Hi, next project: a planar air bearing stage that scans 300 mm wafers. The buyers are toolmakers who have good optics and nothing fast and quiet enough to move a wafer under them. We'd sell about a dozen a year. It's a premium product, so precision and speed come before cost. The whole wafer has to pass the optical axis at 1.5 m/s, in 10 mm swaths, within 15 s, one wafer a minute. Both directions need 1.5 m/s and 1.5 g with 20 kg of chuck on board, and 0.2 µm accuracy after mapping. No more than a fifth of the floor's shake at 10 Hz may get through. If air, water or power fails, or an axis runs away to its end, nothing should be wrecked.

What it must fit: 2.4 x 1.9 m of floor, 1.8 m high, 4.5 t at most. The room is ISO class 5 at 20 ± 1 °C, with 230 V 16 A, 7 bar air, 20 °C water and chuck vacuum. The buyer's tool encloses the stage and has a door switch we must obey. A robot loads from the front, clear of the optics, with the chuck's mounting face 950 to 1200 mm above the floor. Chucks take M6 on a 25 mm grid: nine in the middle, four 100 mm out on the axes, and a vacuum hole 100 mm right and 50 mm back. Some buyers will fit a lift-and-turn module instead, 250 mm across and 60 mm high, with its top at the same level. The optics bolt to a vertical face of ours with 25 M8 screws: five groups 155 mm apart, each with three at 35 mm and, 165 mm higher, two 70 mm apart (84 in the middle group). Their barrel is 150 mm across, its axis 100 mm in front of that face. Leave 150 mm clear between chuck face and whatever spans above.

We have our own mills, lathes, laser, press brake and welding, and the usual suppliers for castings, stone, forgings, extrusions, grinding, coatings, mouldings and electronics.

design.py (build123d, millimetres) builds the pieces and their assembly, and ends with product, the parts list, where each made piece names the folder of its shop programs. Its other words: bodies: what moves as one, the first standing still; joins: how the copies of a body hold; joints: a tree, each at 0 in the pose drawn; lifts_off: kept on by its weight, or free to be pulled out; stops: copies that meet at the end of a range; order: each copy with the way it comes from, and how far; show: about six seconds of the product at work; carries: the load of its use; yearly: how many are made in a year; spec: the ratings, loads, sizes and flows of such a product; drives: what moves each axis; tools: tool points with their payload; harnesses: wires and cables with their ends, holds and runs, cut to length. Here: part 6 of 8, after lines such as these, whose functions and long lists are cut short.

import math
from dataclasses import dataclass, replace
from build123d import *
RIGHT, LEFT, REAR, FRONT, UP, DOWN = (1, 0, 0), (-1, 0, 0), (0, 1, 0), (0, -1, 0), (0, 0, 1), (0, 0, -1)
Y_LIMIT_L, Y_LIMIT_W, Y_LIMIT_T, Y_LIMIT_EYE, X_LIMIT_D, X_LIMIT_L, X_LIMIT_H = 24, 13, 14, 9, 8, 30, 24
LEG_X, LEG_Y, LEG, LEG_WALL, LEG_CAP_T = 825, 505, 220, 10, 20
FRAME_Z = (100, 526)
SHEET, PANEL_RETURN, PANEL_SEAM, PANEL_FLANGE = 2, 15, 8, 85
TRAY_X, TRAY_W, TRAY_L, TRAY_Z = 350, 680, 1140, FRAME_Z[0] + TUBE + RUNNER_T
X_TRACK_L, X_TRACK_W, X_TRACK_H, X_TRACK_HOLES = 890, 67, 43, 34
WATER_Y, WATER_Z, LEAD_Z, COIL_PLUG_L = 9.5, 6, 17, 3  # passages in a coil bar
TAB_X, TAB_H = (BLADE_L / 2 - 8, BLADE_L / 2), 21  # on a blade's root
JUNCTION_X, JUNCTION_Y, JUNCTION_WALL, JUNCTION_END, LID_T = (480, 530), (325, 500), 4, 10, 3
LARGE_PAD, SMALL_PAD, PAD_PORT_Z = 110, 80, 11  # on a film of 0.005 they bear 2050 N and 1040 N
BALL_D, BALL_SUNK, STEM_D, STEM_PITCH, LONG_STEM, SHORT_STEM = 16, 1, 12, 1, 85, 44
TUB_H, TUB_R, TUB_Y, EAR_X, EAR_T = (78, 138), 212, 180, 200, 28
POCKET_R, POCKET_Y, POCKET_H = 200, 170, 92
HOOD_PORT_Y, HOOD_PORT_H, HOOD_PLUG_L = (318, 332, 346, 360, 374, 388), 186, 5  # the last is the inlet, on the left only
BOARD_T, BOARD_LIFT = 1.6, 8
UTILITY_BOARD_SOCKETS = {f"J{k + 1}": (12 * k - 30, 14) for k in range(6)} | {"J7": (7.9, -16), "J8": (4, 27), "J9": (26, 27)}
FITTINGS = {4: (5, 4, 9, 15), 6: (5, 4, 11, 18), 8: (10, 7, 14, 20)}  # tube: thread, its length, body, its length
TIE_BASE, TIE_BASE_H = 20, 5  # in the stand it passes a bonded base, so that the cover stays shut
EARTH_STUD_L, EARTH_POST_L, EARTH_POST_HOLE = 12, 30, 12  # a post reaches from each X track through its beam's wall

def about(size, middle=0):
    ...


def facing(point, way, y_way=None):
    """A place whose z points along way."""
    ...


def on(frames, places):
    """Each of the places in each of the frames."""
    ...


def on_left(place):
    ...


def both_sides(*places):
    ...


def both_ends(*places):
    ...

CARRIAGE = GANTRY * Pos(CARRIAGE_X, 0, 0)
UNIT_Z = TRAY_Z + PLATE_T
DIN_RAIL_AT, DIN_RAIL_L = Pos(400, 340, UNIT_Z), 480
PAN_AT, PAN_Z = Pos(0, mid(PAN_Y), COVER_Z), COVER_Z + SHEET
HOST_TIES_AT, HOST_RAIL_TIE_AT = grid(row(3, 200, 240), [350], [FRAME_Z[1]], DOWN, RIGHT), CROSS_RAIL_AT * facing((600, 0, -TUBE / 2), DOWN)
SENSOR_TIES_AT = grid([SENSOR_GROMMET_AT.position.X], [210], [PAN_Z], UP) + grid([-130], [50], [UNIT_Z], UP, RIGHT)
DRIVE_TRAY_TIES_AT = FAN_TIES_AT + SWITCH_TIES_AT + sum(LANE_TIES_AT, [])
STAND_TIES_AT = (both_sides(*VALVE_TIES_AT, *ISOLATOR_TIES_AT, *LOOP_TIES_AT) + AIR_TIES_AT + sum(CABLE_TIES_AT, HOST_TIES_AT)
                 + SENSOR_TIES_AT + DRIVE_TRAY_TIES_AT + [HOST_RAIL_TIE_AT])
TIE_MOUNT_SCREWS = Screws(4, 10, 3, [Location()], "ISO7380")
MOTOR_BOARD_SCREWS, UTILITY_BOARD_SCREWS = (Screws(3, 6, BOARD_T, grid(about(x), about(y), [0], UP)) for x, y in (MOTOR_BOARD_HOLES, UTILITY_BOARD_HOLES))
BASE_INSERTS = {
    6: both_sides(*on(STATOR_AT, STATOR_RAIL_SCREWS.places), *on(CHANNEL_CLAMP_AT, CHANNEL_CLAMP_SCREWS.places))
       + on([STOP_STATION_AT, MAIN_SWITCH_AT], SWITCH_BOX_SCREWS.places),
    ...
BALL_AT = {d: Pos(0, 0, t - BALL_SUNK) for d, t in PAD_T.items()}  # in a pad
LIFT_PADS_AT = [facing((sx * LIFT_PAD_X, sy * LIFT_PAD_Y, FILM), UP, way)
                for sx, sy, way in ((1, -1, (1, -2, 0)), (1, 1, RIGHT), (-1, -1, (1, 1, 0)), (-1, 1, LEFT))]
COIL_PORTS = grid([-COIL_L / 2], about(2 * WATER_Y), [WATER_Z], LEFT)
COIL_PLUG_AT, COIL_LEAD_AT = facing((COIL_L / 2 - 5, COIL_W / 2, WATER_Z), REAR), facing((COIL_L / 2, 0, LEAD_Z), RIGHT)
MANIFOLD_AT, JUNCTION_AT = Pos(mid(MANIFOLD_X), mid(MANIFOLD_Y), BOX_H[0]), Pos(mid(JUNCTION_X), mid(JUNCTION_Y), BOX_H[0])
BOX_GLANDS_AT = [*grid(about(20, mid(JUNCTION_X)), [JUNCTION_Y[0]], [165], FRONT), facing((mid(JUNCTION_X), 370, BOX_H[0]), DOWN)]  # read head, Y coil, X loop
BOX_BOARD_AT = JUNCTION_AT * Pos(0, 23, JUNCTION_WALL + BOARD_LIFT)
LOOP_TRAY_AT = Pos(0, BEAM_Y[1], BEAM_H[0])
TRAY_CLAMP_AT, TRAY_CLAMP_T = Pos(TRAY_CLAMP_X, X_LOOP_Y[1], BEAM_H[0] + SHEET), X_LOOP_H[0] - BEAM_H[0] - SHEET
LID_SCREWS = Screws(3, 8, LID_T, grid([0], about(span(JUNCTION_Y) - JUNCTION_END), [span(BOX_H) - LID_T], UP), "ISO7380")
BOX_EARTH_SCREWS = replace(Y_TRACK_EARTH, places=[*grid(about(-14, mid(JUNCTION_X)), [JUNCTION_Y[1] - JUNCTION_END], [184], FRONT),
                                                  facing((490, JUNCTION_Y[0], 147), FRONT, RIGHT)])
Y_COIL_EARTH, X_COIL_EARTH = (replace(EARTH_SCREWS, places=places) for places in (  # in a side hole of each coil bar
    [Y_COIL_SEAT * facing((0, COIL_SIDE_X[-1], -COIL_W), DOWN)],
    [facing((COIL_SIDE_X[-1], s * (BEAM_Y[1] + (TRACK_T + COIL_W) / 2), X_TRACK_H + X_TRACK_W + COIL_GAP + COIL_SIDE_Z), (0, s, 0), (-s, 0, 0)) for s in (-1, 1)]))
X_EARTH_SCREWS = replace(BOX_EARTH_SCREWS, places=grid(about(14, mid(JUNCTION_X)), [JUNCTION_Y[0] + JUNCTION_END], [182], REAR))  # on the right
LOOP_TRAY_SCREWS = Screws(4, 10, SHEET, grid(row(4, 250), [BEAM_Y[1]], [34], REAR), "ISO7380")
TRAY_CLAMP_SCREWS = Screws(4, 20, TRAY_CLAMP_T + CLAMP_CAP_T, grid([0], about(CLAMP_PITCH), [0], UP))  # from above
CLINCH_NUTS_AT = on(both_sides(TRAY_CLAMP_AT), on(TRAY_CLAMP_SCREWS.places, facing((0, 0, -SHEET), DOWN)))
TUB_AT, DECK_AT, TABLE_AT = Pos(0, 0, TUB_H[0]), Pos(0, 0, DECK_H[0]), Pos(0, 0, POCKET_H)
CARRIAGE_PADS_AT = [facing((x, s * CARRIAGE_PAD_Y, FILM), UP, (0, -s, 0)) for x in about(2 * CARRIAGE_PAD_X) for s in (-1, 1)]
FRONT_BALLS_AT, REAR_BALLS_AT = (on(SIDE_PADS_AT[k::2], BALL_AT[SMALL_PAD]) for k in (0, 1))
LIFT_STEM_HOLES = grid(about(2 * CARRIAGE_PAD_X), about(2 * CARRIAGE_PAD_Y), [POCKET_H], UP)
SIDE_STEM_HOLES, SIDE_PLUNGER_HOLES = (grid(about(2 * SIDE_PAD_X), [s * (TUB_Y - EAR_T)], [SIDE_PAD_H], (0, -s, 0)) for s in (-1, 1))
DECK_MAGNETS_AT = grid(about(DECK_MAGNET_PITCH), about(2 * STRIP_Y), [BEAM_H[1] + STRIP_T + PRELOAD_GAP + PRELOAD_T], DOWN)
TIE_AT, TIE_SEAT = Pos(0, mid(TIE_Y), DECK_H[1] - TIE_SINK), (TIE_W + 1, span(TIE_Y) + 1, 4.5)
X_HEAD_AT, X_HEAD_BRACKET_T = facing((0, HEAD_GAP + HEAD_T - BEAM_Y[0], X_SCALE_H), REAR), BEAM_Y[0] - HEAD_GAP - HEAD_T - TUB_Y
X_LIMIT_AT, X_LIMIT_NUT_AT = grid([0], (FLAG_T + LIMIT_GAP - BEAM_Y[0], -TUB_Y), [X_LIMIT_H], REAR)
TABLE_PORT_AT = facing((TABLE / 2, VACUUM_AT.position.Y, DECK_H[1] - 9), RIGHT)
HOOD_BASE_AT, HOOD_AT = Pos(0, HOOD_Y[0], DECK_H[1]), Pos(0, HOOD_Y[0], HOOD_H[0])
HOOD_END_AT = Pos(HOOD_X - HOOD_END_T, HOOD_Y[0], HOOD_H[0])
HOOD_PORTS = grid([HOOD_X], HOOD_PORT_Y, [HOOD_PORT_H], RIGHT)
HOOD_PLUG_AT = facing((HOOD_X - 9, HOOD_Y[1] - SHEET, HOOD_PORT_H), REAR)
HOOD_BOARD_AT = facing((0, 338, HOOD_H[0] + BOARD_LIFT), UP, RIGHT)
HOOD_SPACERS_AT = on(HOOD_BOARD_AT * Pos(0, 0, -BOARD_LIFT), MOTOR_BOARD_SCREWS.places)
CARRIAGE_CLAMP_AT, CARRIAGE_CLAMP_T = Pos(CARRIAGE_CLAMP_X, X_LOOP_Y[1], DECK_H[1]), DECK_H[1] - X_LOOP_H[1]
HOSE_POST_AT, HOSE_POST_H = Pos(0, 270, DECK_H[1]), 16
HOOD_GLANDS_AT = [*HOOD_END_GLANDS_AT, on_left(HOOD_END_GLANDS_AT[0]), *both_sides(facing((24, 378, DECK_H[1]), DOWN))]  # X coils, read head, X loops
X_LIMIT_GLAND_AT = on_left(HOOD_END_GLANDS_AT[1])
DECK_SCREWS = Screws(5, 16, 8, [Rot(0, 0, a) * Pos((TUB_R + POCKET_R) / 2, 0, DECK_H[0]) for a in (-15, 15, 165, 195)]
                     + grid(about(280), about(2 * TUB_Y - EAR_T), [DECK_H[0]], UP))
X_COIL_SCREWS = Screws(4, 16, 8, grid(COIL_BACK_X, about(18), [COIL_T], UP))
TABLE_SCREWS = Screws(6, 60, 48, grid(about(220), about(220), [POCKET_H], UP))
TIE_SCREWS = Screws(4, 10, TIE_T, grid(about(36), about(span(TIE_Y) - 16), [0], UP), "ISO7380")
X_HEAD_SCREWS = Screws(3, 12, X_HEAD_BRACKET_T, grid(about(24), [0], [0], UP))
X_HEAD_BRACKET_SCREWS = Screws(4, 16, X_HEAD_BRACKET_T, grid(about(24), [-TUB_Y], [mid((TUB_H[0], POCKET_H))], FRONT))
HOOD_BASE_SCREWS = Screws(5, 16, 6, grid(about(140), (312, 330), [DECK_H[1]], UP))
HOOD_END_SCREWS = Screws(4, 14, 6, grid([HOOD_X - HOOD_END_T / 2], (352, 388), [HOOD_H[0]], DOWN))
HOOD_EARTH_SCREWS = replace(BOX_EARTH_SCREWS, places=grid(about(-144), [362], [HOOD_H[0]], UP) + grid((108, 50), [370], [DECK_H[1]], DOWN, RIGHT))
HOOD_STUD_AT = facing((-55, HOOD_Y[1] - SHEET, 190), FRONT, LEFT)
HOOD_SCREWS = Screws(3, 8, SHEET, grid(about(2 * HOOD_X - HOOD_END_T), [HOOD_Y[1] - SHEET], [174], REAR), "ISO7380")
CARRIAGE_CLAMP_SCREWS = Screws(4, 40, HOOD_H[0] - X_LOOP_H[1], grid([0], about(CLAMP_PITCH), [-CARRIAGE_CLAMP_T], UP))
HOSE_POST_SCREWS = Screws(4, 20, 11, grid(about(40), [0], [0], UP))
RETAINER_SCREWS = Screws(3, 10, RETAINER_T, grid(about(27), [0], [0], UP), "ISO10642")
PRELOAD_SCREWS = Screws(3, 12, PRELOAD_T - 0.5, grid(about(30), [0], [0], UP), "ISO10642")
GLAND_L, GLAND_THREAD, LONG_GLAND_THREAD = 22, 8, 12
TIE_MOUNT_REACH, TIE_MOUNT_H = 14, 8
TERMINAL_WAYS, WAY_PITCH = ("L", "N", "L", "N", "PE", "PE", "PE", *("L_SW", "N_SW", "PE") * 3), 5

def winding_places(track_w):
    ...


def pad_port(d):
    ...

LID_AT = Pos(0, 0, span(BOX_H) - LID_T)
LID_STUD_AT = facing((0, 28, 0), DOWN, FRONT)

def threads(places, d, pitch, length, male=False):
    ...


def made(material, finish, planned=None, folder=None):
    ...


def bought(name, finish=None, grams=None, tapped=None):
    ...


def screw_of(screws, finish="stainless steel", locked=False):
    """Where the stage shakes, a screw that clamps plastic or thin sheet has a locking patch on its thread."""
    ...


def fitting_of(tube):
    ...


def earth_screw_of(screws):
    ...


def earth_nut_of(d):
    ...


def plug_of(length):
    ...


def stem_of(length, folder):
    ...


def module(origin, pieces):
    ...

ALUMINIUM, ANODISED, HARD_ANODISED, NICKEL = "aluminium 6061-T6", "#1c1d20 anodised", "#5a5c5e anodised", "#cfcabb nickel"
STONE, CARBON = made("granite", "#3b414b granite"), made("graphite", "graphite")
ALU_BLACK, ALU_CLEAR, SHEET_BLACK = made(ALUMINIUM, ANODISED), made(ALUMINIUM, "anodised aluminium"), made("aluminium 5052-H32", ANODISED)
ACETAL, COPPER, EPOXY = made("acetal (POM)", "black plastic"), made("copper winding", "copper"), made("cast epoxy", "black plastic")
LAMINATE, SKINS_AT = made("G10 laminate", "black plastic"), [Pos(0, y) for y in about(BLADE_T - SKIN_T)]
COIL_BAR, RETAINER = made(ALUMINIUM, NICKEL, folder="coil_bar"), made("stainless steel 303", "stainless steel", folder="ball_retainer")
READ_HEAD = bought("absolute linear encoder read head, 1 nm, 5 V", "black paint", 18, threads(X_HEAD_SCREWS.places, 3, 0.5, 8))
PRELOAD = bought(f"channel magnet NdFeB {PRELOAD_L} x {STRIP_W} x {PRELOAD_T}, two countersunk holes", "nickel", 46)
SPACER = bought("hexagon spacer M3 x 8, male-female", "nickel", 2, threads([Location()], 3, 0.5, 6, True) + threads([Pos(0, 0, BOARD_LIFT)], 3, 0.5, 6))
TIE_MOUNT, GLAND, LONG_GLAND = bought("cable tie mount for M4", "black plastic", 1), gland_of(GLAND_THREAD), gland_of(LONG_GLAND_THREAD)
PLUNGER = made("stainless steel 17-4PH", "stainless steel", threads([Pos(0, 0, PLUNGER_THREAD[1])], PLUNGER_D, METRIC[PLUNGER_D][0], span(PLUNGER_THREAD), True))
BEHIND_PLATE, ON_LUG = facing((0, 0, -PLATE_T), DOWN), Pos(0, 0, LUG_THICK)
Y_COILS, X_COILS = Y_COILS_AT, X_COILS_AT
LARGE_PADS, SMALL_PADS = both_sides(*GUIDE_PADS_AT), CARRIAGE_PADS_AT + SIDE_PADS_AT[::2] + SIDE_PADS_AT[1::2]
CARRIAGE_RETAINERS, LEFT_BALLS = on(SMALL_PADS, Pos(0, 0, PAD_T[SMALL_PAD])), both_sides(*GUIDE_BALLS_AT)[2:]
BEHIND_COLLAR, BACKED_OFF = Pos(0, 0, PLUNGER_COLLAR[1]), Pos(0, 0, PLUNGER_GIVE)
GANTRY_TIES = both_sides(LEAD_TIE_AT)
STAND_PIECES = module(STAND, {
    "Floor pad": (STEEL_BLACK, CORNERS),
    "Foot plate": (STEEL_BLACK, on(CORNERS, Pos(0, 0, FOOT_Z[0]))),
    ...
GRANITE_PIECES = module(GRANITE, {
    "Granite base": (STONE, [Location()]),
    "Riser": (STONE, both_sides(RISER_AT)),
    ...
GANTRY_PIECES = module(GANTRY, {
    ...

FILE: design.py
    "Head gland": (LONG_GLAND, both_sides(BOX_GLANDS_AT[0])),
    "Y lead gland": (LONG_GLAND, both_sides(BOX_GLANDS_AT[1])),
    "Box gland": (GLAND, both_sides(BOX_GLANDS_AT[2])),
    "Box board": (made("FR4", "green plastic", folder="motor_board"), both_sides(BOX_BOARD_AT)),
    "Box board screw": (screw_of(MOTOR_BOARD_SCREWS, locked=True), on(both_sides(BOX_BOARD_AT), MOTOR_BOARD_SCREWS.seats)),
    "Box earth screw": (earth_screw_of(BOX_EARTH_SCREWS), both_sides(*BOX_EARTH_SCREWS.seats) + X_EARTH_SCREWS.seats),
    "Junction lid": (SHEET_BLACK, both_sides(JUNCTION_AT * LID_AT)),
    "Lid stud": (bought(f"STUD M4x{EARTH_STUD_L}"), both_sides(JUNCTION_AT * LID_AT * LID_STUD_AT * Pos(0, 0, -LID_T))),
    "Lid nut": (earth_nut_of(4), both_sides(JUNCTION_AT * LID_AT * LID_STUD_AT * ON_LUG)),
    "Junction lid screw": (screw_of(LID_SCREWS, locked=True), both_sides(*on(JUNCTION_AT, LID_SCREWS.seats))),
    "Loop tray": (SHEET_BLACK, [LOOP_TRAY_AT]),
    "Loop tray screw": (screw_of(LOOP_TRAY_SCREWS, locked=True), LOOP_TRAY_SCREWS.seats),
    "Clinch nut": (bought("CLINCH M4"), CLINCH_NUTS_AT),
    "Tray clamp": (ACETAL, both_sides(TRAY_CLAMP_AT)),
    "Tray clamp cap": (ALU_BLACK, both_sides(TRAY_CLAMP_AT * Pos(0, 0, TRAY_CLAMP_T))),
    "Tray clamp screw": (screw_of(TRAY_CLAMP_SCREWS, locked=True), both_sides(*on(TRAY_CLAMP_AT, TRAY_CLAMP_SCREWS.seats))),
    "Gantry tie mount": (TIE_MOUNT, GANTRY_TIES),
    "Gantry tie screw": (screw_of(TIE_MOUNT_SCREWS, locked=True), on(GANTRY_TIES, TIE_MOUNT_SCREWS.seats)),
})
CARRIAGE_PIECES = module(CARRIAGE, {
    "Carriage tub": (made(ALUMINIUM, ANODISED, threads(on(TUB_AT.inverse(), LIFT_STEM_HOLES), STEM_D, STEM_PITCH,
            POCKET_H - TUB_H[0]) + threads(on(TUB_AT.inverse(), SIDE_STEM_HOLES), STEM_D, STEM_PITCH, EAR_T)), [TUB_AT]),
    "Carriage deck": (ALU_BLACK, [DECK_AT]),
    "Deck screw": (screw_of(DECK_SCREWS), DECK_SCREWS.seats),
    "Deck magnet": (PRELOAD, DECK_MAGNETS_AT),
    "Deck magnet screw": (screw_of(PRELOAD_SCREWS, locked=True), on(DECK_MAGNETS_AT, PRELOAD_SCREWS.seats)),
    "Table": (made(ALUMINIUM, HARD_ANODISED), [TABLE_AT]),
    "Table fitting": (fitting_of(4), [TABLE_PORT_AT]),
    "Table screw": (screw_of(TABLE_SCREWS), TABLE_SCREWS.seats),
    "Table tie": (made("stainless steel 304", "stainless steel"), both_ends(TIE_AT)),
    "Table tie screw": (screw_of(TIE_SCREWS, locked=True), on(both_ends(TIE_AT), TIE_SCREWS.seats)),
    "Small pad body": (ALU_CLEAR, SMALL_PADS),
    "Small porous face": (CARBON, SMALL_PADS),
    "Carriage ball retainer": (RETAINER, CARRIAGE_RETAINERS),
    "Carriage retainer screw": (screw_of(RETAINER_SCREWS), on(CARRIAGE_RETAINERS, RETAINER_SCREWS.seats)),
    "Carriage pad fitting": (fitting_of(4), on(SMALL_PADS, pad_port(SMALL_PAD))),
    "Carriage lift stem": (stem_of(LONG_STEM, "long_ball_stem"), on(CARRIAGE_PADS_AT, BALL_AT[SMALL_PAD])),
    "Carriage guide stem": (stem_of(SHORT_STEM, "short_ball_stem"), FRONT_BALLS_AT),
    "Carriage plunger": (PLUNGER, REAR_BALLS_AT),
    "Carriage disc springs": (bought("five disc springs DIN 2093 B 20 in series", "blackened steel", 7), on(REAR_BALLS_AT, BEHIND_COLLAR)),
    "Carriage plunger nut": (bought("ISO7040 M8"), on(SIDE_PLUNGER_HOLES, BACKED_OFF)),
    "Carriage lock nut": (bought("ISO4035 M12x1"), LIFT_STEM_HOLES + SIDE_STEM_HOLES),
    "X coil bar": (COIL_BAR, X_COILS),
    "X coil winding": (COPPER, on(X_COILS, winding_places(X_TRACK_W))),
    "X coil potting": (EPOXY, X_COILS),
    "X coil skin": (LAMINATE, on(X_COILS, SKINS_AT)),
    "X coil plug": (plug_of(COIL_PLUG_L), on(X_COILS, COIL_PLUG_AT)),
    "X coil fitting": (fitting_of(4), on(X_COILS, COIL_PORTS)),
    "X coil gland": (GLAND, on(X_COILS, COIL_LEAD_AT)),
    "X coil screw": (screw_of(X_COIL_SCREWS), on(X_COILS, X_COIL_SCREWS.seats)),
    "X coil earth screw": (earth_screw_of(X_COIL_EARTH), X_COIL_EARTH.seats),
    "Head bracket": (made(ALUMINIUM, ANODISED, threads([X_HEAD_AT.inverse() * X_LIMIT_NUT_AT], X_LIMIT_D, 1, X_HEAD_BRACKET_T)), [X_HEAD_AT]),
    "X limit switch": (bought("inductive limit switch M8x1 x 30, range 2, normally closed, 5 V", "stainless steel", 12,
            threads([Pos(0, 0, X_LIMIT_L)], X_LIMIT_D, 1, X_LIMIT_L, True)), [X_LIMIT_AT]),
    "X limit nut": (bought("ISO4035 M8x1"), [X_LIMIT_NUT_AT]),
    "Head bracket screw": (screw_of(X_HEAD_BRACKET_SCREWS), X_HEAD_BRACKET_SCREWS.seats),
    "X encoder head": (READ_HEAD, [X_HEAD_AT]),
    "X head screw": (screw_of(X_HEAD_SCREWS), on(X_HEAD_AT, X_HEAD_SCREWS.seats)),
    "Hood base": (ALU_BLACK, [HOOD_BASE_AT]),
    "Hood base screw": (screw_of(HOOD_BASE_SCREWS), HOOD_BASE_SCREWS.seats),
    "Right hood end": (ALU_BLACK, [HOOD_END_AT]),
    "Left hood end": (ALU_BLACK, [on_left(HOOD_END_AT)]),
    "Hood end screw": (screw_of(HOOD_END_SCREWS), both_sides(*HOOD_END_SCREWS.seats)),
    "Hood end plug": (plug_of(HOOD_PLUG_L), both_sides(HOOD_PLUG_AT)),
    "Hood fitting": (fitting_of(4), [*HOOD_PORTS[1:-1], *map(on_left, HOOD_PORTS[1:])]),
    "Cross air fitting": (fitting_of(6), both_sides(HOOD_PORTS[0])),
    "Hood end gland": (GLAND, HOOD_GLANDS_AT[:3]),
    "X limit gland": (GLAND, [X_LIMIT_GLAND_AT]),
    "Hood base gland": (GLAND, HOOD_GLANDS_AT[3:]),
    "Hood board": (made("FR4", "green plastic", folder="motor_board"), [HOOD_BOARD_AT]),
    "Hood spacer": (SPACER, HOOD_SPACERS_AT),
    "Hood board screw": (screw_of(MOTOR_BOARD_SCREWS, locked=True), on(HOOD_BOARD_AT, MOTOR_BOARD_SCREWS.seats)),
    "Hood earth screw": (earth_screw_of(HOOD_EARTH_SCREWS), HOOD_EARTH_SCREWS.seats),
    "Carriage hood": (SHEET_BLACK, [HOOD_AT]),
    "Hood stud": (bought(f"STUD M4x{EARTH_STUD_L}"), [HOOD_STUD_AT * Pos(0, 0, -SHEET)]),
    "Hood nut": (earth_nut_of(4), [HOOD_STUD_AT * ON_LUG]),
    "Hood screw": (screw_of(HOOD_SCREWS, locked=True), HOOD_SCREWS.seats),
    "Carriage clamp": (ACETAL, both_sides(CARRIAGE_CLAMP_AT)),
    "Carriage clamp cap": (ALU_BLACK, both_sides(CARRIAGE_CLAMP_AT * facing((0, 0, -CARRIAGE_CLAMP_T), DOWN))),
    "Carriage clamp screw": (screw_of(CARRIAGE_CLAMP_SCREWS, locked=True), both_sides(*on(CARRIAGE_CLAMP_AT, CARRIAGE_CLAMP_SCREWS.seats))),
    "Hose post": (ALU_CLEAR, [HOSE_POST_AT]),
    "Hose post screw": (screw_of(HOSE_POST_SCREWS), on(HOSE_POST_AT, HOSE_POST_SCREWS.seats)),
})
PIECES = STAND_PIECES | GRANITE_PIECES | GANTRY_PIECES | CARRIAGE_PIECES
PLACE_OF = {f"{name}-{k}": place for name, (_, places) in PIECES.items() for k, place in enumerate(places, 1)}


def placed(name, piece):
    return [place * piece for place in PIECES[name][1]]


def every(*names):
    return [f"{name}-{k + 1}" for name in names for k in range(len(PIECES[name][1]))]


def share(name, k, shares=2):
    """The k-th even share of a piece's copies: with two, the right or rear ones come first."""
    copies = every(name)
    return copies[k * len(copies) // shares:(k + 1) * len(copies) // shares]


def way_of(place, local=UP):
    return [round(v, 6) + 0.0 for v in (place * Pos(*local)).position - place.position]


# ---------------------------------------------------------------- joins and order of assembly

def joined(copies, to, how):
    return [[copy, to, how] for copy in copies]


def put(copies, way=UP, travel=150):
    return [{"put": list(copies), "from": list(way), "travel": travel}]


def fit(copies, travel=60, local=UP):
    """Steps in which each copy comes along its own axis."""
    ways = {}
    for copy in copies:
        ways.setdefault((copy.rpartition("-")[0], *way_of(PLACE_OF[copy], local)), []).append(copy)
    return [step for (_, *way), alike in ways.items() for step in put(alike, way, travel)]


def group(name, first, steps, way=UP, travel=150, path=None):
    """Built aside, and put in as one."""
    last = [{"put": ["@" + name], "path": path}] if path else put(["@" + name], way, travel)
    return [{"group": name, "steps": [{"put": first}, *steps]}, *last]


SIDES = (("Right", RIGHT), ("Left", LEFT))
INSERTS_IN_BASE = [copy for thread, places in BASE_INSERTS.items() for copy in every(f"Insert M{thread}")[:len(places)]]
INSERTS_IN_BRIDGE, INSERTS_IN_RISERS = every("Insert M8")[len(BASE_INSERTS[8]):], every("Insert M30")[len(BASE_INSERTS[30]):]
SWITCHGEAR = every("Circuit breaker", "Contactor", "Safety relay", "Control supply", "Stop terminals", "Terminal strip")
TIES_ON = {"Air tray": SENSOR_TIES_AT[1:], "Drive tray": DRIVE_TRAY_TIES_AT, "Cross rail": [HOST_RAIL_TIE_AT],
           "Drip pan": [at for at in STAND_TIES_AT if at.position.Z == PAN_Z], "Stand cover": [at for at in STAND_TIES_AT if FRAME_Z[1] <= at.position.Z < PAN_Z]}
TIE_BASES = {sheet: [f"Tie base-{STAND_TIES_AT.index(place) + 1}" for place in places] for sheet, places in TIES_ON.items()}
LEGS = ("Leg-1", "Rear leg-1", "Leg-2", "Rear leg-2")
LIDS, PANELS = every("Junction lid", "Carriage hood"), ("Rear panel-1", "Side panel-1", "Front panel-1", "Side panel-2")
YOKES = {f"{yoke}-{k + 1}": share(f"{yoke[0]} track magnet", 2 * k + layer, 4)
         for yokes in (("X inner yoke", "X outer yoke"), ("Y lower yoke", "Y upper yoke")) for layer, yoke in enumerate(yokes) for k in (0, 1)}

JOINS = [
    # The stand is MAG welded
    *[join for k, leg in enumerate(LEGS) for join in joined(
        [f"Foot plate-{k + 1}", f"Leg cap-{k + 1}", *[f"{level} {rail}" for level in ("Lower", "Upper")
                                                     for rail in (("front rail-1", "rear rail-1")[k % 2], f"side rail-{k // 2 + 1}")]], leg, "weld")],
    *joined(every("Upper side rail"), "Cross rail-1", "weld"),
    *[join for rail in every("Lower front rail", "Lower rear rail") for join in joined(every("Tray runner"), rail, "weld")],
    *joined(every("Pan stud", "Coolant unit stud"), "Drip pan-1", "weld"),
    *[[screw, pad, "rests"] for screw, pad in zip(every("Levelling screw"), every("Floor pad"))],
    *[["Granite base-1", piston, "rests"] for piston in every("Isolator piston")],
    *joined(SWITCHGEAR, "DIN rail-1", "clamp"),
    *[[stud, sheet, "press"] for stud, sheet in zip(every("Earth stud"), every("Drive tray", "Drive tray", "Connector plate"))],  # clinched
    *[[lid, duct, "snap"] for lid, duct in zip(every("Wire duct lid"), every("Wire duct"))],
    *joined(every("Cover grommet", "Air grommet", "Stop grommet", "Switch grommet"), "Stand cover-1", "snap"),
    *[[plug, unit, "press"] for plug, unit in zip(every("Blanking plug"), every("Height valve")[:2] + every("Isolator"))],  # the port's collet grips it
    *[join for sheet, bases in TIE_BASES.items() for join in joined(bases, f"{sheet}-1", "glue")],
    ["Leak sensor-1", "Drip pan-1", "glue"],
    *joined(INSERTS_IN_BASE, "Granite base-1", "glue"),
    *joined(INSERTS_IN_BRIDGE, "Bridge-1", "glue"),
    *[join for yoke, magnets in YOKES.items() for join in joined(magnets, yoke, "glue")],
    *[[face, body, "glue"] for size in ("Lift", "Large", "Small") for face, body in zip(every(f"{size} porous face"), every(f"{size} pad body"))],
    *joined(every("X encoder scale", "X limit flag"), "Beam-2", "glue"),
    *joined(every("Clinch nut"), "Loop tray-1", "press"),
    *[[stud, lid, "press"] for stud, lid in zip(every("Lid stud", "Hood stud"), LIDS)],  # clinched
    *[[stud, sheet, "weld"] for stud, sheet in zip(every("Sheet stud"), [*PANELS, "Stand cover-1"])],
]
for k, (hand, _) in enumerate(SIDES):
    JOINS += [*joined(INSERTS_IN_RISERS[2 * k:2 * k + 2], f"Riser-{k + 1}", "glue"),
              *joined([f"Y encoder scale-{k + 1}", *share("Y limit flag", k)], f"Guide rail-{k + 1}", "glue"),
              [f"Preload strip-{k + 1}", f"Beam-{k + 1}", "glue"], *joined(every("Beam dowel")[1 - k::2], f"Beam-{k + 1}", "press"),
              *joined(share("Saddle dowel", k), f"{hand} slider-1", "press"), *joined(share("Y coil dowel", k), f"Y coil bar-{k + 1}", "press")]
    JOINS += joined(share("Bracket tie base", k), f"Reaction bracket-{k + 1}", "glue")
    JOINS += [[catch, cover, "magnet"]
              for catch, cover in zip(share("Panel catch", k), (f"Side panel-{k + 1}", "Front panel-1", "Rear panel-1", f"Side panel-{k + 1}"))]
    for axis in "XY":
        JOINS += [[f"{axis} coil potting-{k + 1}", f"{axis} coil bar-{k + 1}", "glue"],
                  *[[f"{axis} coil potting-{k + 1}", coil, "overmould"] for coil in share(f"{axis} coil winding", k)],
                  *joined(share(f"{axis} coil skin", k), f"{axis} coil potting-{k + 1}", "glue"),
                  *joined(share(f"{axis} coil skin", k), f"{axis} coil bar-{k + 1}", "glue")]


def pad_steps(module, k):
    """An air pad is bonded, cured and lapped. Only then is it built round its stem, and put in from the side of its running face."""
    sizes = ("Lift", "Large") if module == "Gantry" else ("Small",)
    bodies, faces = (every(*[f"{size} {piece}" for size in sizes]) for piece in ("pad body", "porous face"))
    stem = every(f"{module} lift stem", f"{module} guide stem", f"{module} plunger")[k]
    steps = (fit([faces[k]], 20, DOWN) + fit([stem], 20) + fit([f"{module} ball retainer-{k + 1}"], 100)
             + fit(share(f"{module} retainer screw", k, len(bodies)) + [f"{module} pad fitting-{k + 1}"], 20))
    if "plunger" in stem:
        steps += fit([stem.replace("plunger", "disc springs")])
    if "Gantry lift" in stem:
        steps += put([f"Stem nut-{2 * k + 1}"])
    return group(f"{module.lower()} pad {k + 1}", [bodies[k]], steps, way_of(PLACE_OF[bodies[k]], DOWN), 110)


def coil_steps(axis, k):
    bar = f"{axis} coil bar-{k + 1}"
    front, rear = share(f"{axis} coil skin", k)
    steps = [{"put": [f"{axis} coil potting-{k + 1}"], "in_place": "poured"}, *fit([front], 20, FRONT), *fit([rear], 20, REAR)]
    blade = group(f"{axis} blade {k + 1}", share(f"{axis} coil winding", k), steps, way_of(PLACE_OF[bar], DOWN), 30)
    fitted = half(k, f"{axis} coil plug", f"{axis} coil fitting", f"{axis} coil gland", f"{axis} coil earth screw", *["Y coil dowel"] * (axis == "Y"))
    return group(f"{axis} coil {k + 1}", [bar], blade + fit(fitted, 20), DOWN)


def track_steps(axis, k, way):
    """A screw jig lets the second yoke down onto spacers, against a pull of up to 7 kN, until the closing screws are in. Neither is drawn"""
    first, second = (yoke for yoke in YOKES if yoke[0] == axis and yoke.endswith(f"-{k + 1}"))
    steps = (fit(YOKES[first], 20) + fit(half(k, f"{axis} track spine"))
             + group(second.replace("-", " "), [second], fit(YOKES[second], 20, DOWN), way_of(PLACE_OF[second]), 60) + fit(half(k, f"{axis} closing screw")))
    return group(f"{axis} track {k + 1}", [first], steps, way)


def half(k, *names):
    return [copy for name in names for copy in share(name, k)]


def guide_steps(k):
    bar, nut = (("Guide bar", "Guide lock nut"), ("Sprung guide bar", "Gantry plunger nut"))[k]
    steps = (fit(half(k, "Yaw flexure"), 20, DOWN) + fit(half(k, "Guide bar screw"))
             + pad_steps("Gantry", 4 + 2 * k) + pad_steps("Gantry", 5 + 2 * k) + fit(every(nut), 20))
    return group(f"guide {k + 1}", every(bar), steps, SIDES[k][1])


def saddle_steps(k):
    hand, outward = SIDES[k]
    steps = (fit(half(k, "Saddle magnet", "Saddle magnet screw"))
             + group(f"hanger {k + 1}", [f"{hand} coil hanger-1"], fit(half(k, "Coolant seal"), 10), outward)
             + fit(half(k, "Hanger screw")) + coil_steps("Y", k) + fit(half(k, "Y coil screw", "Coolant fitting"), 90))
    return group(f"saddle {k + 1}", [f"{hand} saddle-1"], steps)


def arm_steps(k):
    return group(f"Y encoder {k + 1}", half(k, "Head arm"), put(half(k, "Y encoder head"), DOWN) + fit(half(k, "Y head screw")))


def box_steps(k):
    hand = SIDES[k][0]
    outlets, earthing = ([copy for copy in every(*names) if (PLACE_OF[copy].position.X < 0) == k]
                         for names in (("Outlet fitting", "Feed fitting", "Outlet plug"), ("Box earth screw",)))
    steps = (put([f"{hand} manifold-1"]) + fit(half(k, "Manifold screw", "Loop fitting", "Loop gland", "Limit gland") + outlets, 40)
             + put([f"{hand} junction box-1"])
             + fit(half(k, "Junction box screw", "Box side screw", "Head gland", "Y lead gland", "Box gland", "Box board", "Box board screw"), 90)
             + [{"put": [copy], "path": [way_of(PLACE_OF[copy], (0, 0, 20)), [0, 0, 50]]} for copy in earthing if copy != earthing[2]]
             + fit(earthing[2:3], 120))
    return group(f"{hand.lower()} box", half(k, "Box shelf"), steps)


STAND_STEPS = (
    put(LEGS) + put(every("Lower front rail", "Lower rear rail", "Lower side rail"), UP, 450) + put(every("Tray runner", "Leg cap"))
    + put(every("Upper front rail", "Upper rear rail", "Upper side rail")) + put(every("Cross rail"))
    + fit(every("Levelling screw", "Levelling sleeve", "Levelling lock nut"), 560))

SUPPLY_STEPS = (
    group("air tray", every("Air tray"), put(every("Air unit", "Reservoir") + TIE_BASES["Air tray"])
          + fit(every("Air unit screw", "Air tray fitting"), 20), FRONT, TRAY_L + LEG)
    + group("drive tray", every("Drive tray"), put(every("Earth stud")[:2], DOWN)
            + group("switchgear", every("DIN rail"), [step for unit in SWITCHGEAR for step in put([unit], RIGHT, DIN_RAIL_L)])
            + fit(every("Wire duct", "DIN rail screw", "Tray spacer", "Utility board", "Utility board screw") + TIE_BASES["Drive tray"], 80)
            + put(every("Servo drive", "Motion controller", "Mains filter")) + fit(every("Drive screw"), 160), FRONT, TRAY_L + LEG)
    + [{"put": every("Tray screw")[k::2], "path": [[0, 0, 40], [0, y, 0]]} for k, y in enumerate(about(400))]
    + group("connector plate", every("Connector plate"), put(every("Earth stud")[2:], REAR) + put(every("Fan"), FRONT) + fit(every(
        "Fan screw", "Mains inlet", "Inlet screw", "Bulkhead union", "Interlock socket", "Union nut",
        "Data socket", "Stop button", "Switch nut")), REAR)
    + fit(every("Connector plate screw") + every("Earth screw")[:2] + every("Earth screw")[-2:] + every("Earth nut")[:2] + TIE_BASES["Cross rail"], 30)
    + [{"put": [screw], "path": [[0, 0, -30], way_of(PLACE_OF[sheet], (0, 0, -200))]} for screw, sheet in zip(every("Earth screw")[2:], PANELS)]
    + [{"put": every("Earth nut")[2:], "path": [[0, -30, 0], [0, -130, 90], [0, 0, 400]]}]
    + group("cover", every("Stand cover"), fit(TIE_BASES["Stand cover"] + every("Sheet stud")[-1:])
            + fit(every("Cover grommet", "Air grommet", "Stop grommet", "Switch grommet")))
    + [{"put": every("Sheet nut")[-1:], "path": [[0, 0, -140], [0, 300, 0]]}]
    + group("pan", every("Drip pan"), fit(every("Pan stud", "Coolant unit stud", "Pan drain", "Drain nut", "Leak sensor") + TIE_BASES["Drip pan"]))
    + fit(every("Stand cover screw", "Pan screw", "Damper mount", "Sway damper", "Damper nut"), 100)
    + put(every("Isolator", "Isolator piston"), UP, 220) + fit(every("Isolator screw", "Isolator rest"))
    + fit(every("Coolant valve", "Flow switch", "Coolant unit nut", "Chiller elbow"))
    + fit(every("Supply manifold", "Supply manifold nut", "Supply fitting", "Coolant elbow", "Valve fitting", "Pressure switch"))
    + put(every("Height valve", "Regulator")) + fit(every("Blanking plug"), 20)
    + fit(every("Valve screw", "Rim screw", "Regulator screw", "Regulator spindle", "Regulator fitting", "Pressure gauge"), 100))
GANTRY_STEPS = (
    fit(every("Beam dowel")) + put(every("Right slider"), RIGHT) + put(every("Left slider"), LEFT)
    + fit(every("Beam lock washer", "Beam screw", "Slider earth screw", "Preload strip", "X encoder scale", "X limit flag", "X buffer", "X buffer nut"), 120)
    + put(every("Right stop lug", "Left stop lug"), REAR) + fit(every("Gantry buffer"), 100, DOWN) + fit(every("Gantry buffer nut", "Stop lug screw"), 120)
    + fit(every("Y limit switch", "Y limit screw"))
    + track_steps("X", 0, REAR) + track_steps("X", 1, FRONT) + fit(every("X track screw"))
    + [{"put": [copy], "path": [way_of(PLACE_OF[copy], (0, 0, 25)), [0, 0, 120]]} for copy in every("Earth post", "X track earth screw")]
    + guide_steps(0) + guide_steps(1) + fit(every("Flexure screw"), 90)
    + put(every("End plate"), FRONT) + fit(every("End plate screw", "Yaw stop", "Pad bracket", "Pad bracket screw"), 80)
    + [step for k in range(len(LIFT_PADS_AT)) for step in pad_steps("Gantry", k)] + put(every("Stem nut")[1::2])
    + group("loop tray", every("Loop tray"), fit(every("Clinch nut"), 10), REAR) + fit(every("Loop tray screw"))
    + fit(every("Saddle dowel")) + saddle_steps(0) + saddle_steps(1) + fit(every("Saddle screw", "Hose comb", "Hose comb screw"))
    + arm_steps(0) + arm_steps(1) + fit(every("Head arm screw"))
    + box_steps(0) + box_steps(1) + fit(every("Shelf screw", "Gantry tie mount", "Gantry tie screw"), 50))
HOOD_STEPS = (
    put(every("Right hood end", "Left hood end"))
    + fit(every("Hood end screw", "Hood end plug", "Hood fitting", "Cross air fitting", "Hood end gland", "X limit gland", "Hood base gland"))
    + fit(every("Hood spacer", "Hood board", "Hood board screw", "Hood earth screw"), 80))
CARRIAGE_STEPS = (
    [step for k in range(len(SMALL_PADS)) for step in pad_steps("Carriage", k)] + fit(every("Carriage lock nut"), 10) + fit(every("Carriage plunger nut"), 13)
    + group("X encoder", every("Head bracket"), put(every("X encoder head"), FRONT) + fit(every("X head screw", "X limit switch", "X limit nut")), FRONT)
    + fit(every("Head bracket screw"))
    + group("deck", every("Carriage deck"), fit(every("Deck magnet", "Deck magnet screw")) + coil_steps("X", 0) + coil_steps("X", 1) + fit(every("X coil screw")))
    + fit(every("Deck screw", "Hose post", "Hose post screw"))
    + group("hood", every("Hood base"), HOOD_STEPS) + fit(every("Hood base screw"), 90))
ORDER = (
    [{"put": every("Floor pad")}] + group("stand", every("Foot plate"), STAND_STEPS) + SUPPLY_STEPS
    + group("base", every("Granite base"), fit(INSERTS_IN_BASE + every("Damper stem"), 100))
    + put(every("Main switch", "Main switch handle", "Stop station", "Station stop button", "Reset button"), RIGHT) + fit(every("Switch box screw"))
    + [{"put": every("Wire duct lid"), "path": [[0, 0, 130], [0, -120, 0], [1000, 0, 0]]}]
    + fit(every("Guide rail", "Guide rail screw", "Y encoder scale", "Y limit flag", "Stop block", "Stop block screw", "Y buffer", "Y buffer nut"), 160)
    + put(every("Stator rail", "Stator block")) + fit(every("Stator rail screw", "Right stator carrier", "Left stator carrier", "Stator block screw"))
    + fit(every("Channel clamp", "Channel clamp screw"), 160) + group("gantry", every("Beam"), GANTRY_STEPS, UP, 200)
    + fit(every("Stop dog", "Stop dog screw", "Channel clamp bar", "Channel clamp cap", "Channel cap screw"), 110)
    + track_steps("Y", 0, RIGHT) + track_steps("Y", 1, LEFT) + fit(every("Y track screw", "Y track earth screw"))
    + put(every("Right reaction block", "Left reaction block"), REAR) + fit(every("Reaction block screw"), 80)
    + [step for k in (0, 1) for step in group(f"reaction rod {k + 1}", half(k, "Reaction rod"),
                                              put(half(k, "Rod jam nut"), FRONT, 40) + put(half(k, "Rod lock nut"), REAR, 80), REAR, 80)]
    + fit(every("Panel catch")) + put(every("Reaction bracket"), REAR) + fit(every("Rod nut", "Bracket tie base"))
    + [{"put": half(k, "Reaction bracket screw"), "path": [[0, 40, 0], [250 * way[0], 0, 0]]} for k, (_, way) in enumerate(SIDES)]
    + put(every("Tray clamp")) + group("carriage", every("Carriage tub"), CARRIAGE_STEPS, UP, 200) + put(every("Carriage clamp"), REAR)
    # The X loops are laid into the open clamps, which are then closed from the rear
    + [{"put": every(cap), "path": [[0, 0, lift], [0, 150, 0]]} for cap, lift in (("Tray clamp cap", 25), ("Carriage clamp cap", -10))]
    + fit(every("Tray clamp screw", "Carriage clamp screw")) + group("table", every("Table"), fit(every("Table fitting")))
    + fit(every("Table screw", "Table tie", "Table tie screw"), 90)
    + [step for lid, stud, nut in zip(LIDS, every("Lid stud", "Hood stud"), every("Lid nut", "Hood nut"))
       for step in group(lid.replace("-", " ").lower(), [lid], fit([stud], 20, DOWN) + fit([nut], 20))]
    + fit(every("Hood screw", "Junction lid screw"), 90)
    + [step for k in (0, 1) for step in group(f"riser {k + 1}", half(k, "Riser"), put(INSERTS_IN_RISERS[2 * k:2 * k + 2]), SIDES[k][1])]
    + fit(every("Riser screw", "Bridge stud"), 380)
    + group("bridge", every("Bridge"), fit(INSERTS_IN_BRIDGE), UP, 400) + fit(every("Bridge washer", "Bridge nut"))
    # Each panel's earth wire is fastened while it stands off
    + [step for k, sheet in enumerate(PANELS, 1)
       for step in group(f"panel {k}", [sheet], fit([f"Sheet stud-{k}", f"Sheet nut-{k}"], 100), way_of(PLACE_OF[sheet], DOWN), 300)]
    + fit(every("Panel screw"), 30))


# ---------------------------------------------------------------- hoses and cables
# Mains, 230 V 16 A from the C20 inlet: main switch on a cable 4 x 2.5, breaker D16 with 30 mA trip, filter, then two contactors in series
# for the three servo drives. The breaker's slow curve passes their peaks, and each drive's own resistor takes what its axis gives back in braking.
# Control, 24 V 5 A from the control supply, through the utility board: motion controller, safety relay, contactor coils, both shut-off valves, fan.
# Encoders, 5 V 0.25 A each, from their drives.
# Right Y motor, left Y motor, and both X motors in parallel: servo drives 3, 1 and 2, 5 A lasting, each on a motor cable 4 x 0.75.
# Encoders and coil thermistors: the feedback socket of the same drives, each on a signal cable 9 x 0.25.
# Limit switches, 5 V: the limit input of each drive, on the same signal cables. On a limit, a feedback fault, or a speed that it could not
# brake before the end of travel, a drive cuts its output and its relay shorts the motor; the controller stops the other axes.
# The X motor cable runs in the right Y loop and X loop, and the X signal cable in the left ones.
# Screens end all round in EMC glands, whose threads are bare in the earthed housings; behind them the signal pairs stay twisted.
# Earth: from the inlet to the drive tray and the terminal strip, and on to the connector plate and the frame; from the frame to cover, panels
# and Y tracks. By the motor cables to the junction boxes and the hood's base, and from there by wires to lids, hood, sliders and coil bars.
# Toothed washers bond the beams to the sliders, and a wire each X track to its beam. Coats are masked under every lug.
# Both stop buttons, in series, and the outside interlock: an input of two channels each on the safety relay. The floating axes would coast,
# so its instant contact has the controller brake them, within 0.2 s, and its delayed contacts then drop the contactors.
# Reset button: in series with the mirror contacts of both contactors; it shares a cable 6 x 0.25 with the stop button above it.
# The axes have no guard of their own: the tool that takes the stage encloses them, and wires its door switch to the interlock socket.
# Pressure switch and flow switch: through the utility board to the controller, which brakes the axes on the reservoir's air.
# Leak sensor: it feeds the coolant valve while the drip pan is dry. Once the valve shuts, the flow switch stops the axes.
# Air, 7 bar from the first union: service unit, reservoir, regulator at 5.5 bar, supply manifold, 16 pads and 3 height valves.
# Coolant, water with an inhibitor for aluminium, 3 l/min from the first chiller elbow: coolant valve, supply manifold, a branch for each Y coil
# and one for both X coils in series, flow switch, second chiller elbow. The drip pan under all of these drains to the third union.
# Chuck vacuum, switched by the user, from the second union: supply manifold, right Y loop, right X loop, table.

@dataclass
class Station:
    """An end of a line, whose place points out of it, or a hold, whose place points along it."""
    kind: str
    name: str
    place: Location
    words: dict
    stands: float = 0  # how far its plug stands out

    @property
    def point(self):
        return (self.place * Pos(0, 0, self.stands)).position

    @property
    def passed(self):
        return self.kind == "holds" or self.words.get("by") == "strip"


@dataclass
class Side:
    """Finds the stations and points on one side of a module from the sizes of its right side."""
    origin: Location
    left: bool = False

    def at(self, place):
        return self.origin * (on_left(place) if self.left else place)

    def via(self, *points):
        return [self.at(Pos(*point)).position for point in points]

    def nearest(self, piece, place):
        point = self.at(place).position
        return min(every(piece), key=lambda copy: (PLACE_OF[copy].position - point).length)

    def end(self, piece, place, mouth, by="fitting", name=""):
        copy = self.nearest(piece, place)
        words = {"on": copy, "by": by} | ({"row": way_of(PLACE_OF[copy] * mouth, REAR)} if by in STANDS_OUT else {}) | ({"pitch": WAY_PITCH} if by == "ferrule" else {})
        return Station("ends", f"{copy} {name}".strip(), PLACE_OF[copy] * mouth, words, STANDS_OUT.get(by, 0))

    def fitting(self, piece, place, tube):
        return self.end(piece, place, Pos(0, 0, FITTINGS[tube][3]))

    def sockets(self, piece, place, sockets, heights, behind_glands=True):
        """Behind a gland, the housing goes on after the cable is threaded."""
        copy = self.nearest(piece, place)
        return {ref: Station("ends", f"{copy} {ref}", PLACE_OF[copy] * Pos(x, y, BOARD_T),
                {"board": copy, "ref": ref, "keyed": "label", "fitted_in_place": behind_glands}, height)
                for (ref, (x, y)), height in zip(sockets.items(), heights)}

    def gland(self, piece, place, thread_l=GLAND_THREAD):
        """The gland grips the jacket, which is stripped just inside."""
        copy = self.nearest(piece, place)
        return [Station("holds", copy, PLACE_OF[copy] * Pos(0, 0, GLAND_L / 2), {"by": copy}),
                Station("ends", f"{copy} inside", PLACE_OF[copy] * facing((0, 0, -thread_l - 4), DOWN), {"on": copy, "by": "strip"})]

    def coil_lead(self, axis, place):
        """Its five cores leave the blade's tab as they lie in the jacket, clear of the coil bar."""
        tab = self.end(f"{axis} coil potting", place, facing((TAB_X[1], 0, LEAD_Z), RIGHT), "lead")
        tab.words["pins"] = {str(pin): list(core.position) for pin, core in enumerate(on(tab.place, PolarLocations(LEAD_LAY_R, 5).locations), 1)}
        return [tab, self.gland(f"{axis} coil gland", place * COIL_LEAD_AT)[0]]

    def breakout(self, name, point, along):
        return Station("holds", name, self.at(facing(point, along)), {})

    def grommet(self, place, piece="Cover grommet"):
        copy = self.nearest(piece, place)
        return Station("holds", copy, PLACE_OF[copy] * Pos(0, 0, SHEET / 2), {"by": copy})

    def earth(self, piece, screws, way, k=0):
        return self.end(piece, screws.places[k], facing((0, 0, -screws.grip), way), f"ring M{screws.d}")

    def stud(self, piece, place, d, sheet=0):
        return self.end(piece, place, facing((0, 0, sheet), REAR), f"ring M{d}")

    def clamp(self, piece, lane, point, along):
        copy = self.nearest(piece, Pos(*point))
        return Station("holds", f"{copy} lane {lane + 1}", self.at(facing(point, along)), {"by": copy})

    def ties(self, piece, places, bundle):
        """Round a bundle of this size that lies on the piece."""
        return [Station("holds", "tie at x{:.0f} y{:.0f} z{:.0f}".format(*self.at(place).position), self.at(place) * facing((0, 0, bundle / 2), REAR),
                        {"tie": self.nearest(piece, place)}) for place in places]

    def edge_ties(self, piece, places, bundle):
        return self.ties(piece, on(places, facing((0, 0, -bundle), REAR, RIGHT)), bundle)

    def bases(self, places, bundle):
        return self.ties("Tie base", on(places, Pos(0, 0, TIE_BASE_H)), bundle)

    def mount(self, piece, place, bundle, aside=0):
        return self.ties(piece, [place * Pos(aside, TIE_MOUNT_REACH, TIE_MOUNT_H)], bundle)[0]


def free_run(first, between, last):
    """From one station to the next. Unless a number gives its length, it is as long as a smooth curve through its points."""
    points = [item for item in between if isinstance(item, Vector)]
    through = [first.point, *points, last.point]
    ways = [Vector(way_of(station.place)) for station in (first, last)]
    signs = (ways[0].dot(through[1] - through[0]) if first.passed else 1, ways[1].dot(through[-1] - through[-2]) if last.passed else -1)
    words = next((item for item in between if isinstance(item, dict)), {})
    curve = (Wire.make_polygon(through, close=False) if "dressed" in words else
             Edge.make_spline(through, [way * math.copysign(1, sign) for way, sign in zip(ways, signs)], scale=False))
    slack = -CORNER_CUT * len(points) if "dressed" in words else min(1.5, 0.1 + (curve.length - (last.point - first.point).length) / 5)
    length = next((item for item in between if isinstance(item, int)), round(curve.length + slack, 1))
    return {"via": [first.name, length, *[[round(v, 1) for v in point] for point in points], last.name]} | words


def harness(name, after, *lines):
    """Each line is a hose, a cable or a set of wires with its way from end to end. Lines that pass the same holds are bundled between them."""
    found, runs = {"name": name, "after": after, "ends": {}, "holds": {}, "wires": [], "cables": []}, {}
    for kind, *way in lines:
        marks, start, end = [k for k, item in enumerate(way) if isinstance(item, Station)], way[0].name, way[-1].name
        for station in (way[k] for k in marks):
            where = {"at": list(station.place.position), "along" if station.passed else "out": way_of(station.place)}
            found[station.kind][station.name] = station.words | ({} if "board" in station.words else where)
        for a, b in zip(marks, marks[1:]):
            runs.setdefault(frozenset((way[a].name, way[b].name)), free_run(way[a], way[a + 1:b], way[b]))
        if isinstance(kind, dict):
            found["cables"].append(kind | {"from": start, "to": end})
        else:
            found["wires"] += [[net, f"{start}.{core}", f"{end}.{pin}", size, amps] for pin, (core, net, size, amps) in enumerate(kind, 1)]
    return found | {"runs": list(runs.values())}


def hose(d, colour="blue"):
    return {"kind": f"PU hose {d}x{HOSE_BORES[d]} {colour}", "d": d}


def cable(cores, mm2, d, kind="screened robot cable"):
    return {"kind": f"{len(cores)}x{mm2} {kind}", "d": d,
            "cores": [[net, str(pin), str(pin), colour, amps] for pin, (net, colour, amps) in enumerate(cores, 1)]}


def singles(cores, mm2, first=1):
    return [(core, net, colour if "mm2" in colour else f"{mm2} mm2 {colour}", amps) for core, (net, colour, amps) in enumerate(cores, first)]


def phases(amps):
    return [("U", "brown", amps), ("V", "black", amps), ("W", "grey", amps), *EARTH]


def unearthed(cores):
    return [core for core in cores if core not in EARTH]


# Cores: net, colour, amps
EARTH, MAINS, CONTROL = [("PE", "green-yellow", 0)], [("L", "brown", 13), ("N", "blue", 13)], [("+24V", "red", 0.7), ("GND", "black", 0.7)]
ENCODER = [("+5V", "brown", 0.25), ("GND", "white", 0.25), ("CLK_P", "violet", 0), ("CLK_N", "yellow", 0), ("DAT_P", "grey", 0), ("DAT_N", "pink", 0)]
HALF_SWITCHED, SWITCHED = ([(f"{net}_{stage}", colour, amps) for net, colour, amps in MAINS] for stage in ("K", "SW"))  # behind each contactor
LIMIT_SWITCH = [("LIMIT", "black", 0), ("+5V", "brown", 0.02), ("GND", "blue", 0.02)]
FEEDBACK = [LIMIT_SWITCH[0], *ENCODER, ("SENSE", "red", 0), ("TEMP", "green", 0)]
THERMISTOR = [("NTC", "white 0.25 mm2", 0), ("NTC_LOW", "blue 0.25 mm2", 0)]
HOSE_BORES, PATCH_CABLE = {4: 2.5, 6: 4, 8: 5}, {"kind": "Cat6 patch cable", "d": 5.5}
Y_LOOP_CABLES, X_LOOP_CABLES = ((phases(5), 0.75, 7), (FEEDBACK, 0.25, 7)), ((phases(5), 0.5, 6), (FEEDBACK, 0.14, 6))  # motor, signals
Y_PHASES, X_PHASES = unearthed(phases(5)), unearthed(phases(2.5))  # a coil's earth wire runs beside its lead, to the coil bar
Y_COIL_LEAD, X_COIL_LEAD = cable(Y_PHASES + THERMISTOR, 0.5, 6), cable(X_PHASES + THERMISTOR, 0.25, 5)
HEAD_LEAD, LIMIT_LEAD = cable(ENCODER, 0.14, 4.7), cable(LIMIT_SWITCH, 0.14, 3.5)
STANDS_OUT = {"pluggable 5.08 4": 10, "pluggable 5.08 3": 10, "pluggable 3.81 5": 10, "pluggable 3.81 2": 10, "D-sub 9": 34, "RJ45": 22, "ferrule": 5,
              "spade 6.3": 12, "ring M4": 11, "ring M5": 11, "Mini-Fit 2x2": 11, "Micro-Fit 2x5": 8}
MOTOR_PLUGS_H, UTILITY_PLUGS_H = (22, 22, 22, 10, 10, 10, 10, 7), (19,) * len(UTILITY_BOARD_SOCKETS)
TIED, TWISTED, DRESSED, BONDING = {"cover": "ties"}, {"cover": "twisted"}, {"dressed": True}, singles(EARTH, 0.75, 4)
SLEEVED, EARTH_WIRE, LID_WIRE = {"cover": "sleeve"}, singles(EARTH, 2.5), singles(EARTH, 0.75)
Y_LOOP_L, X_LOOP_L = 750, 520  # from the fixed clamp to the moving end
LAY_Z = UNIT_Z + 24  # of the wires in a duct
LEAD_LAY_R = 1.6  # the circle on which the cores of a coil's lead lie
CORNER_CUT = 3  # what a dressed wire saves at each corner
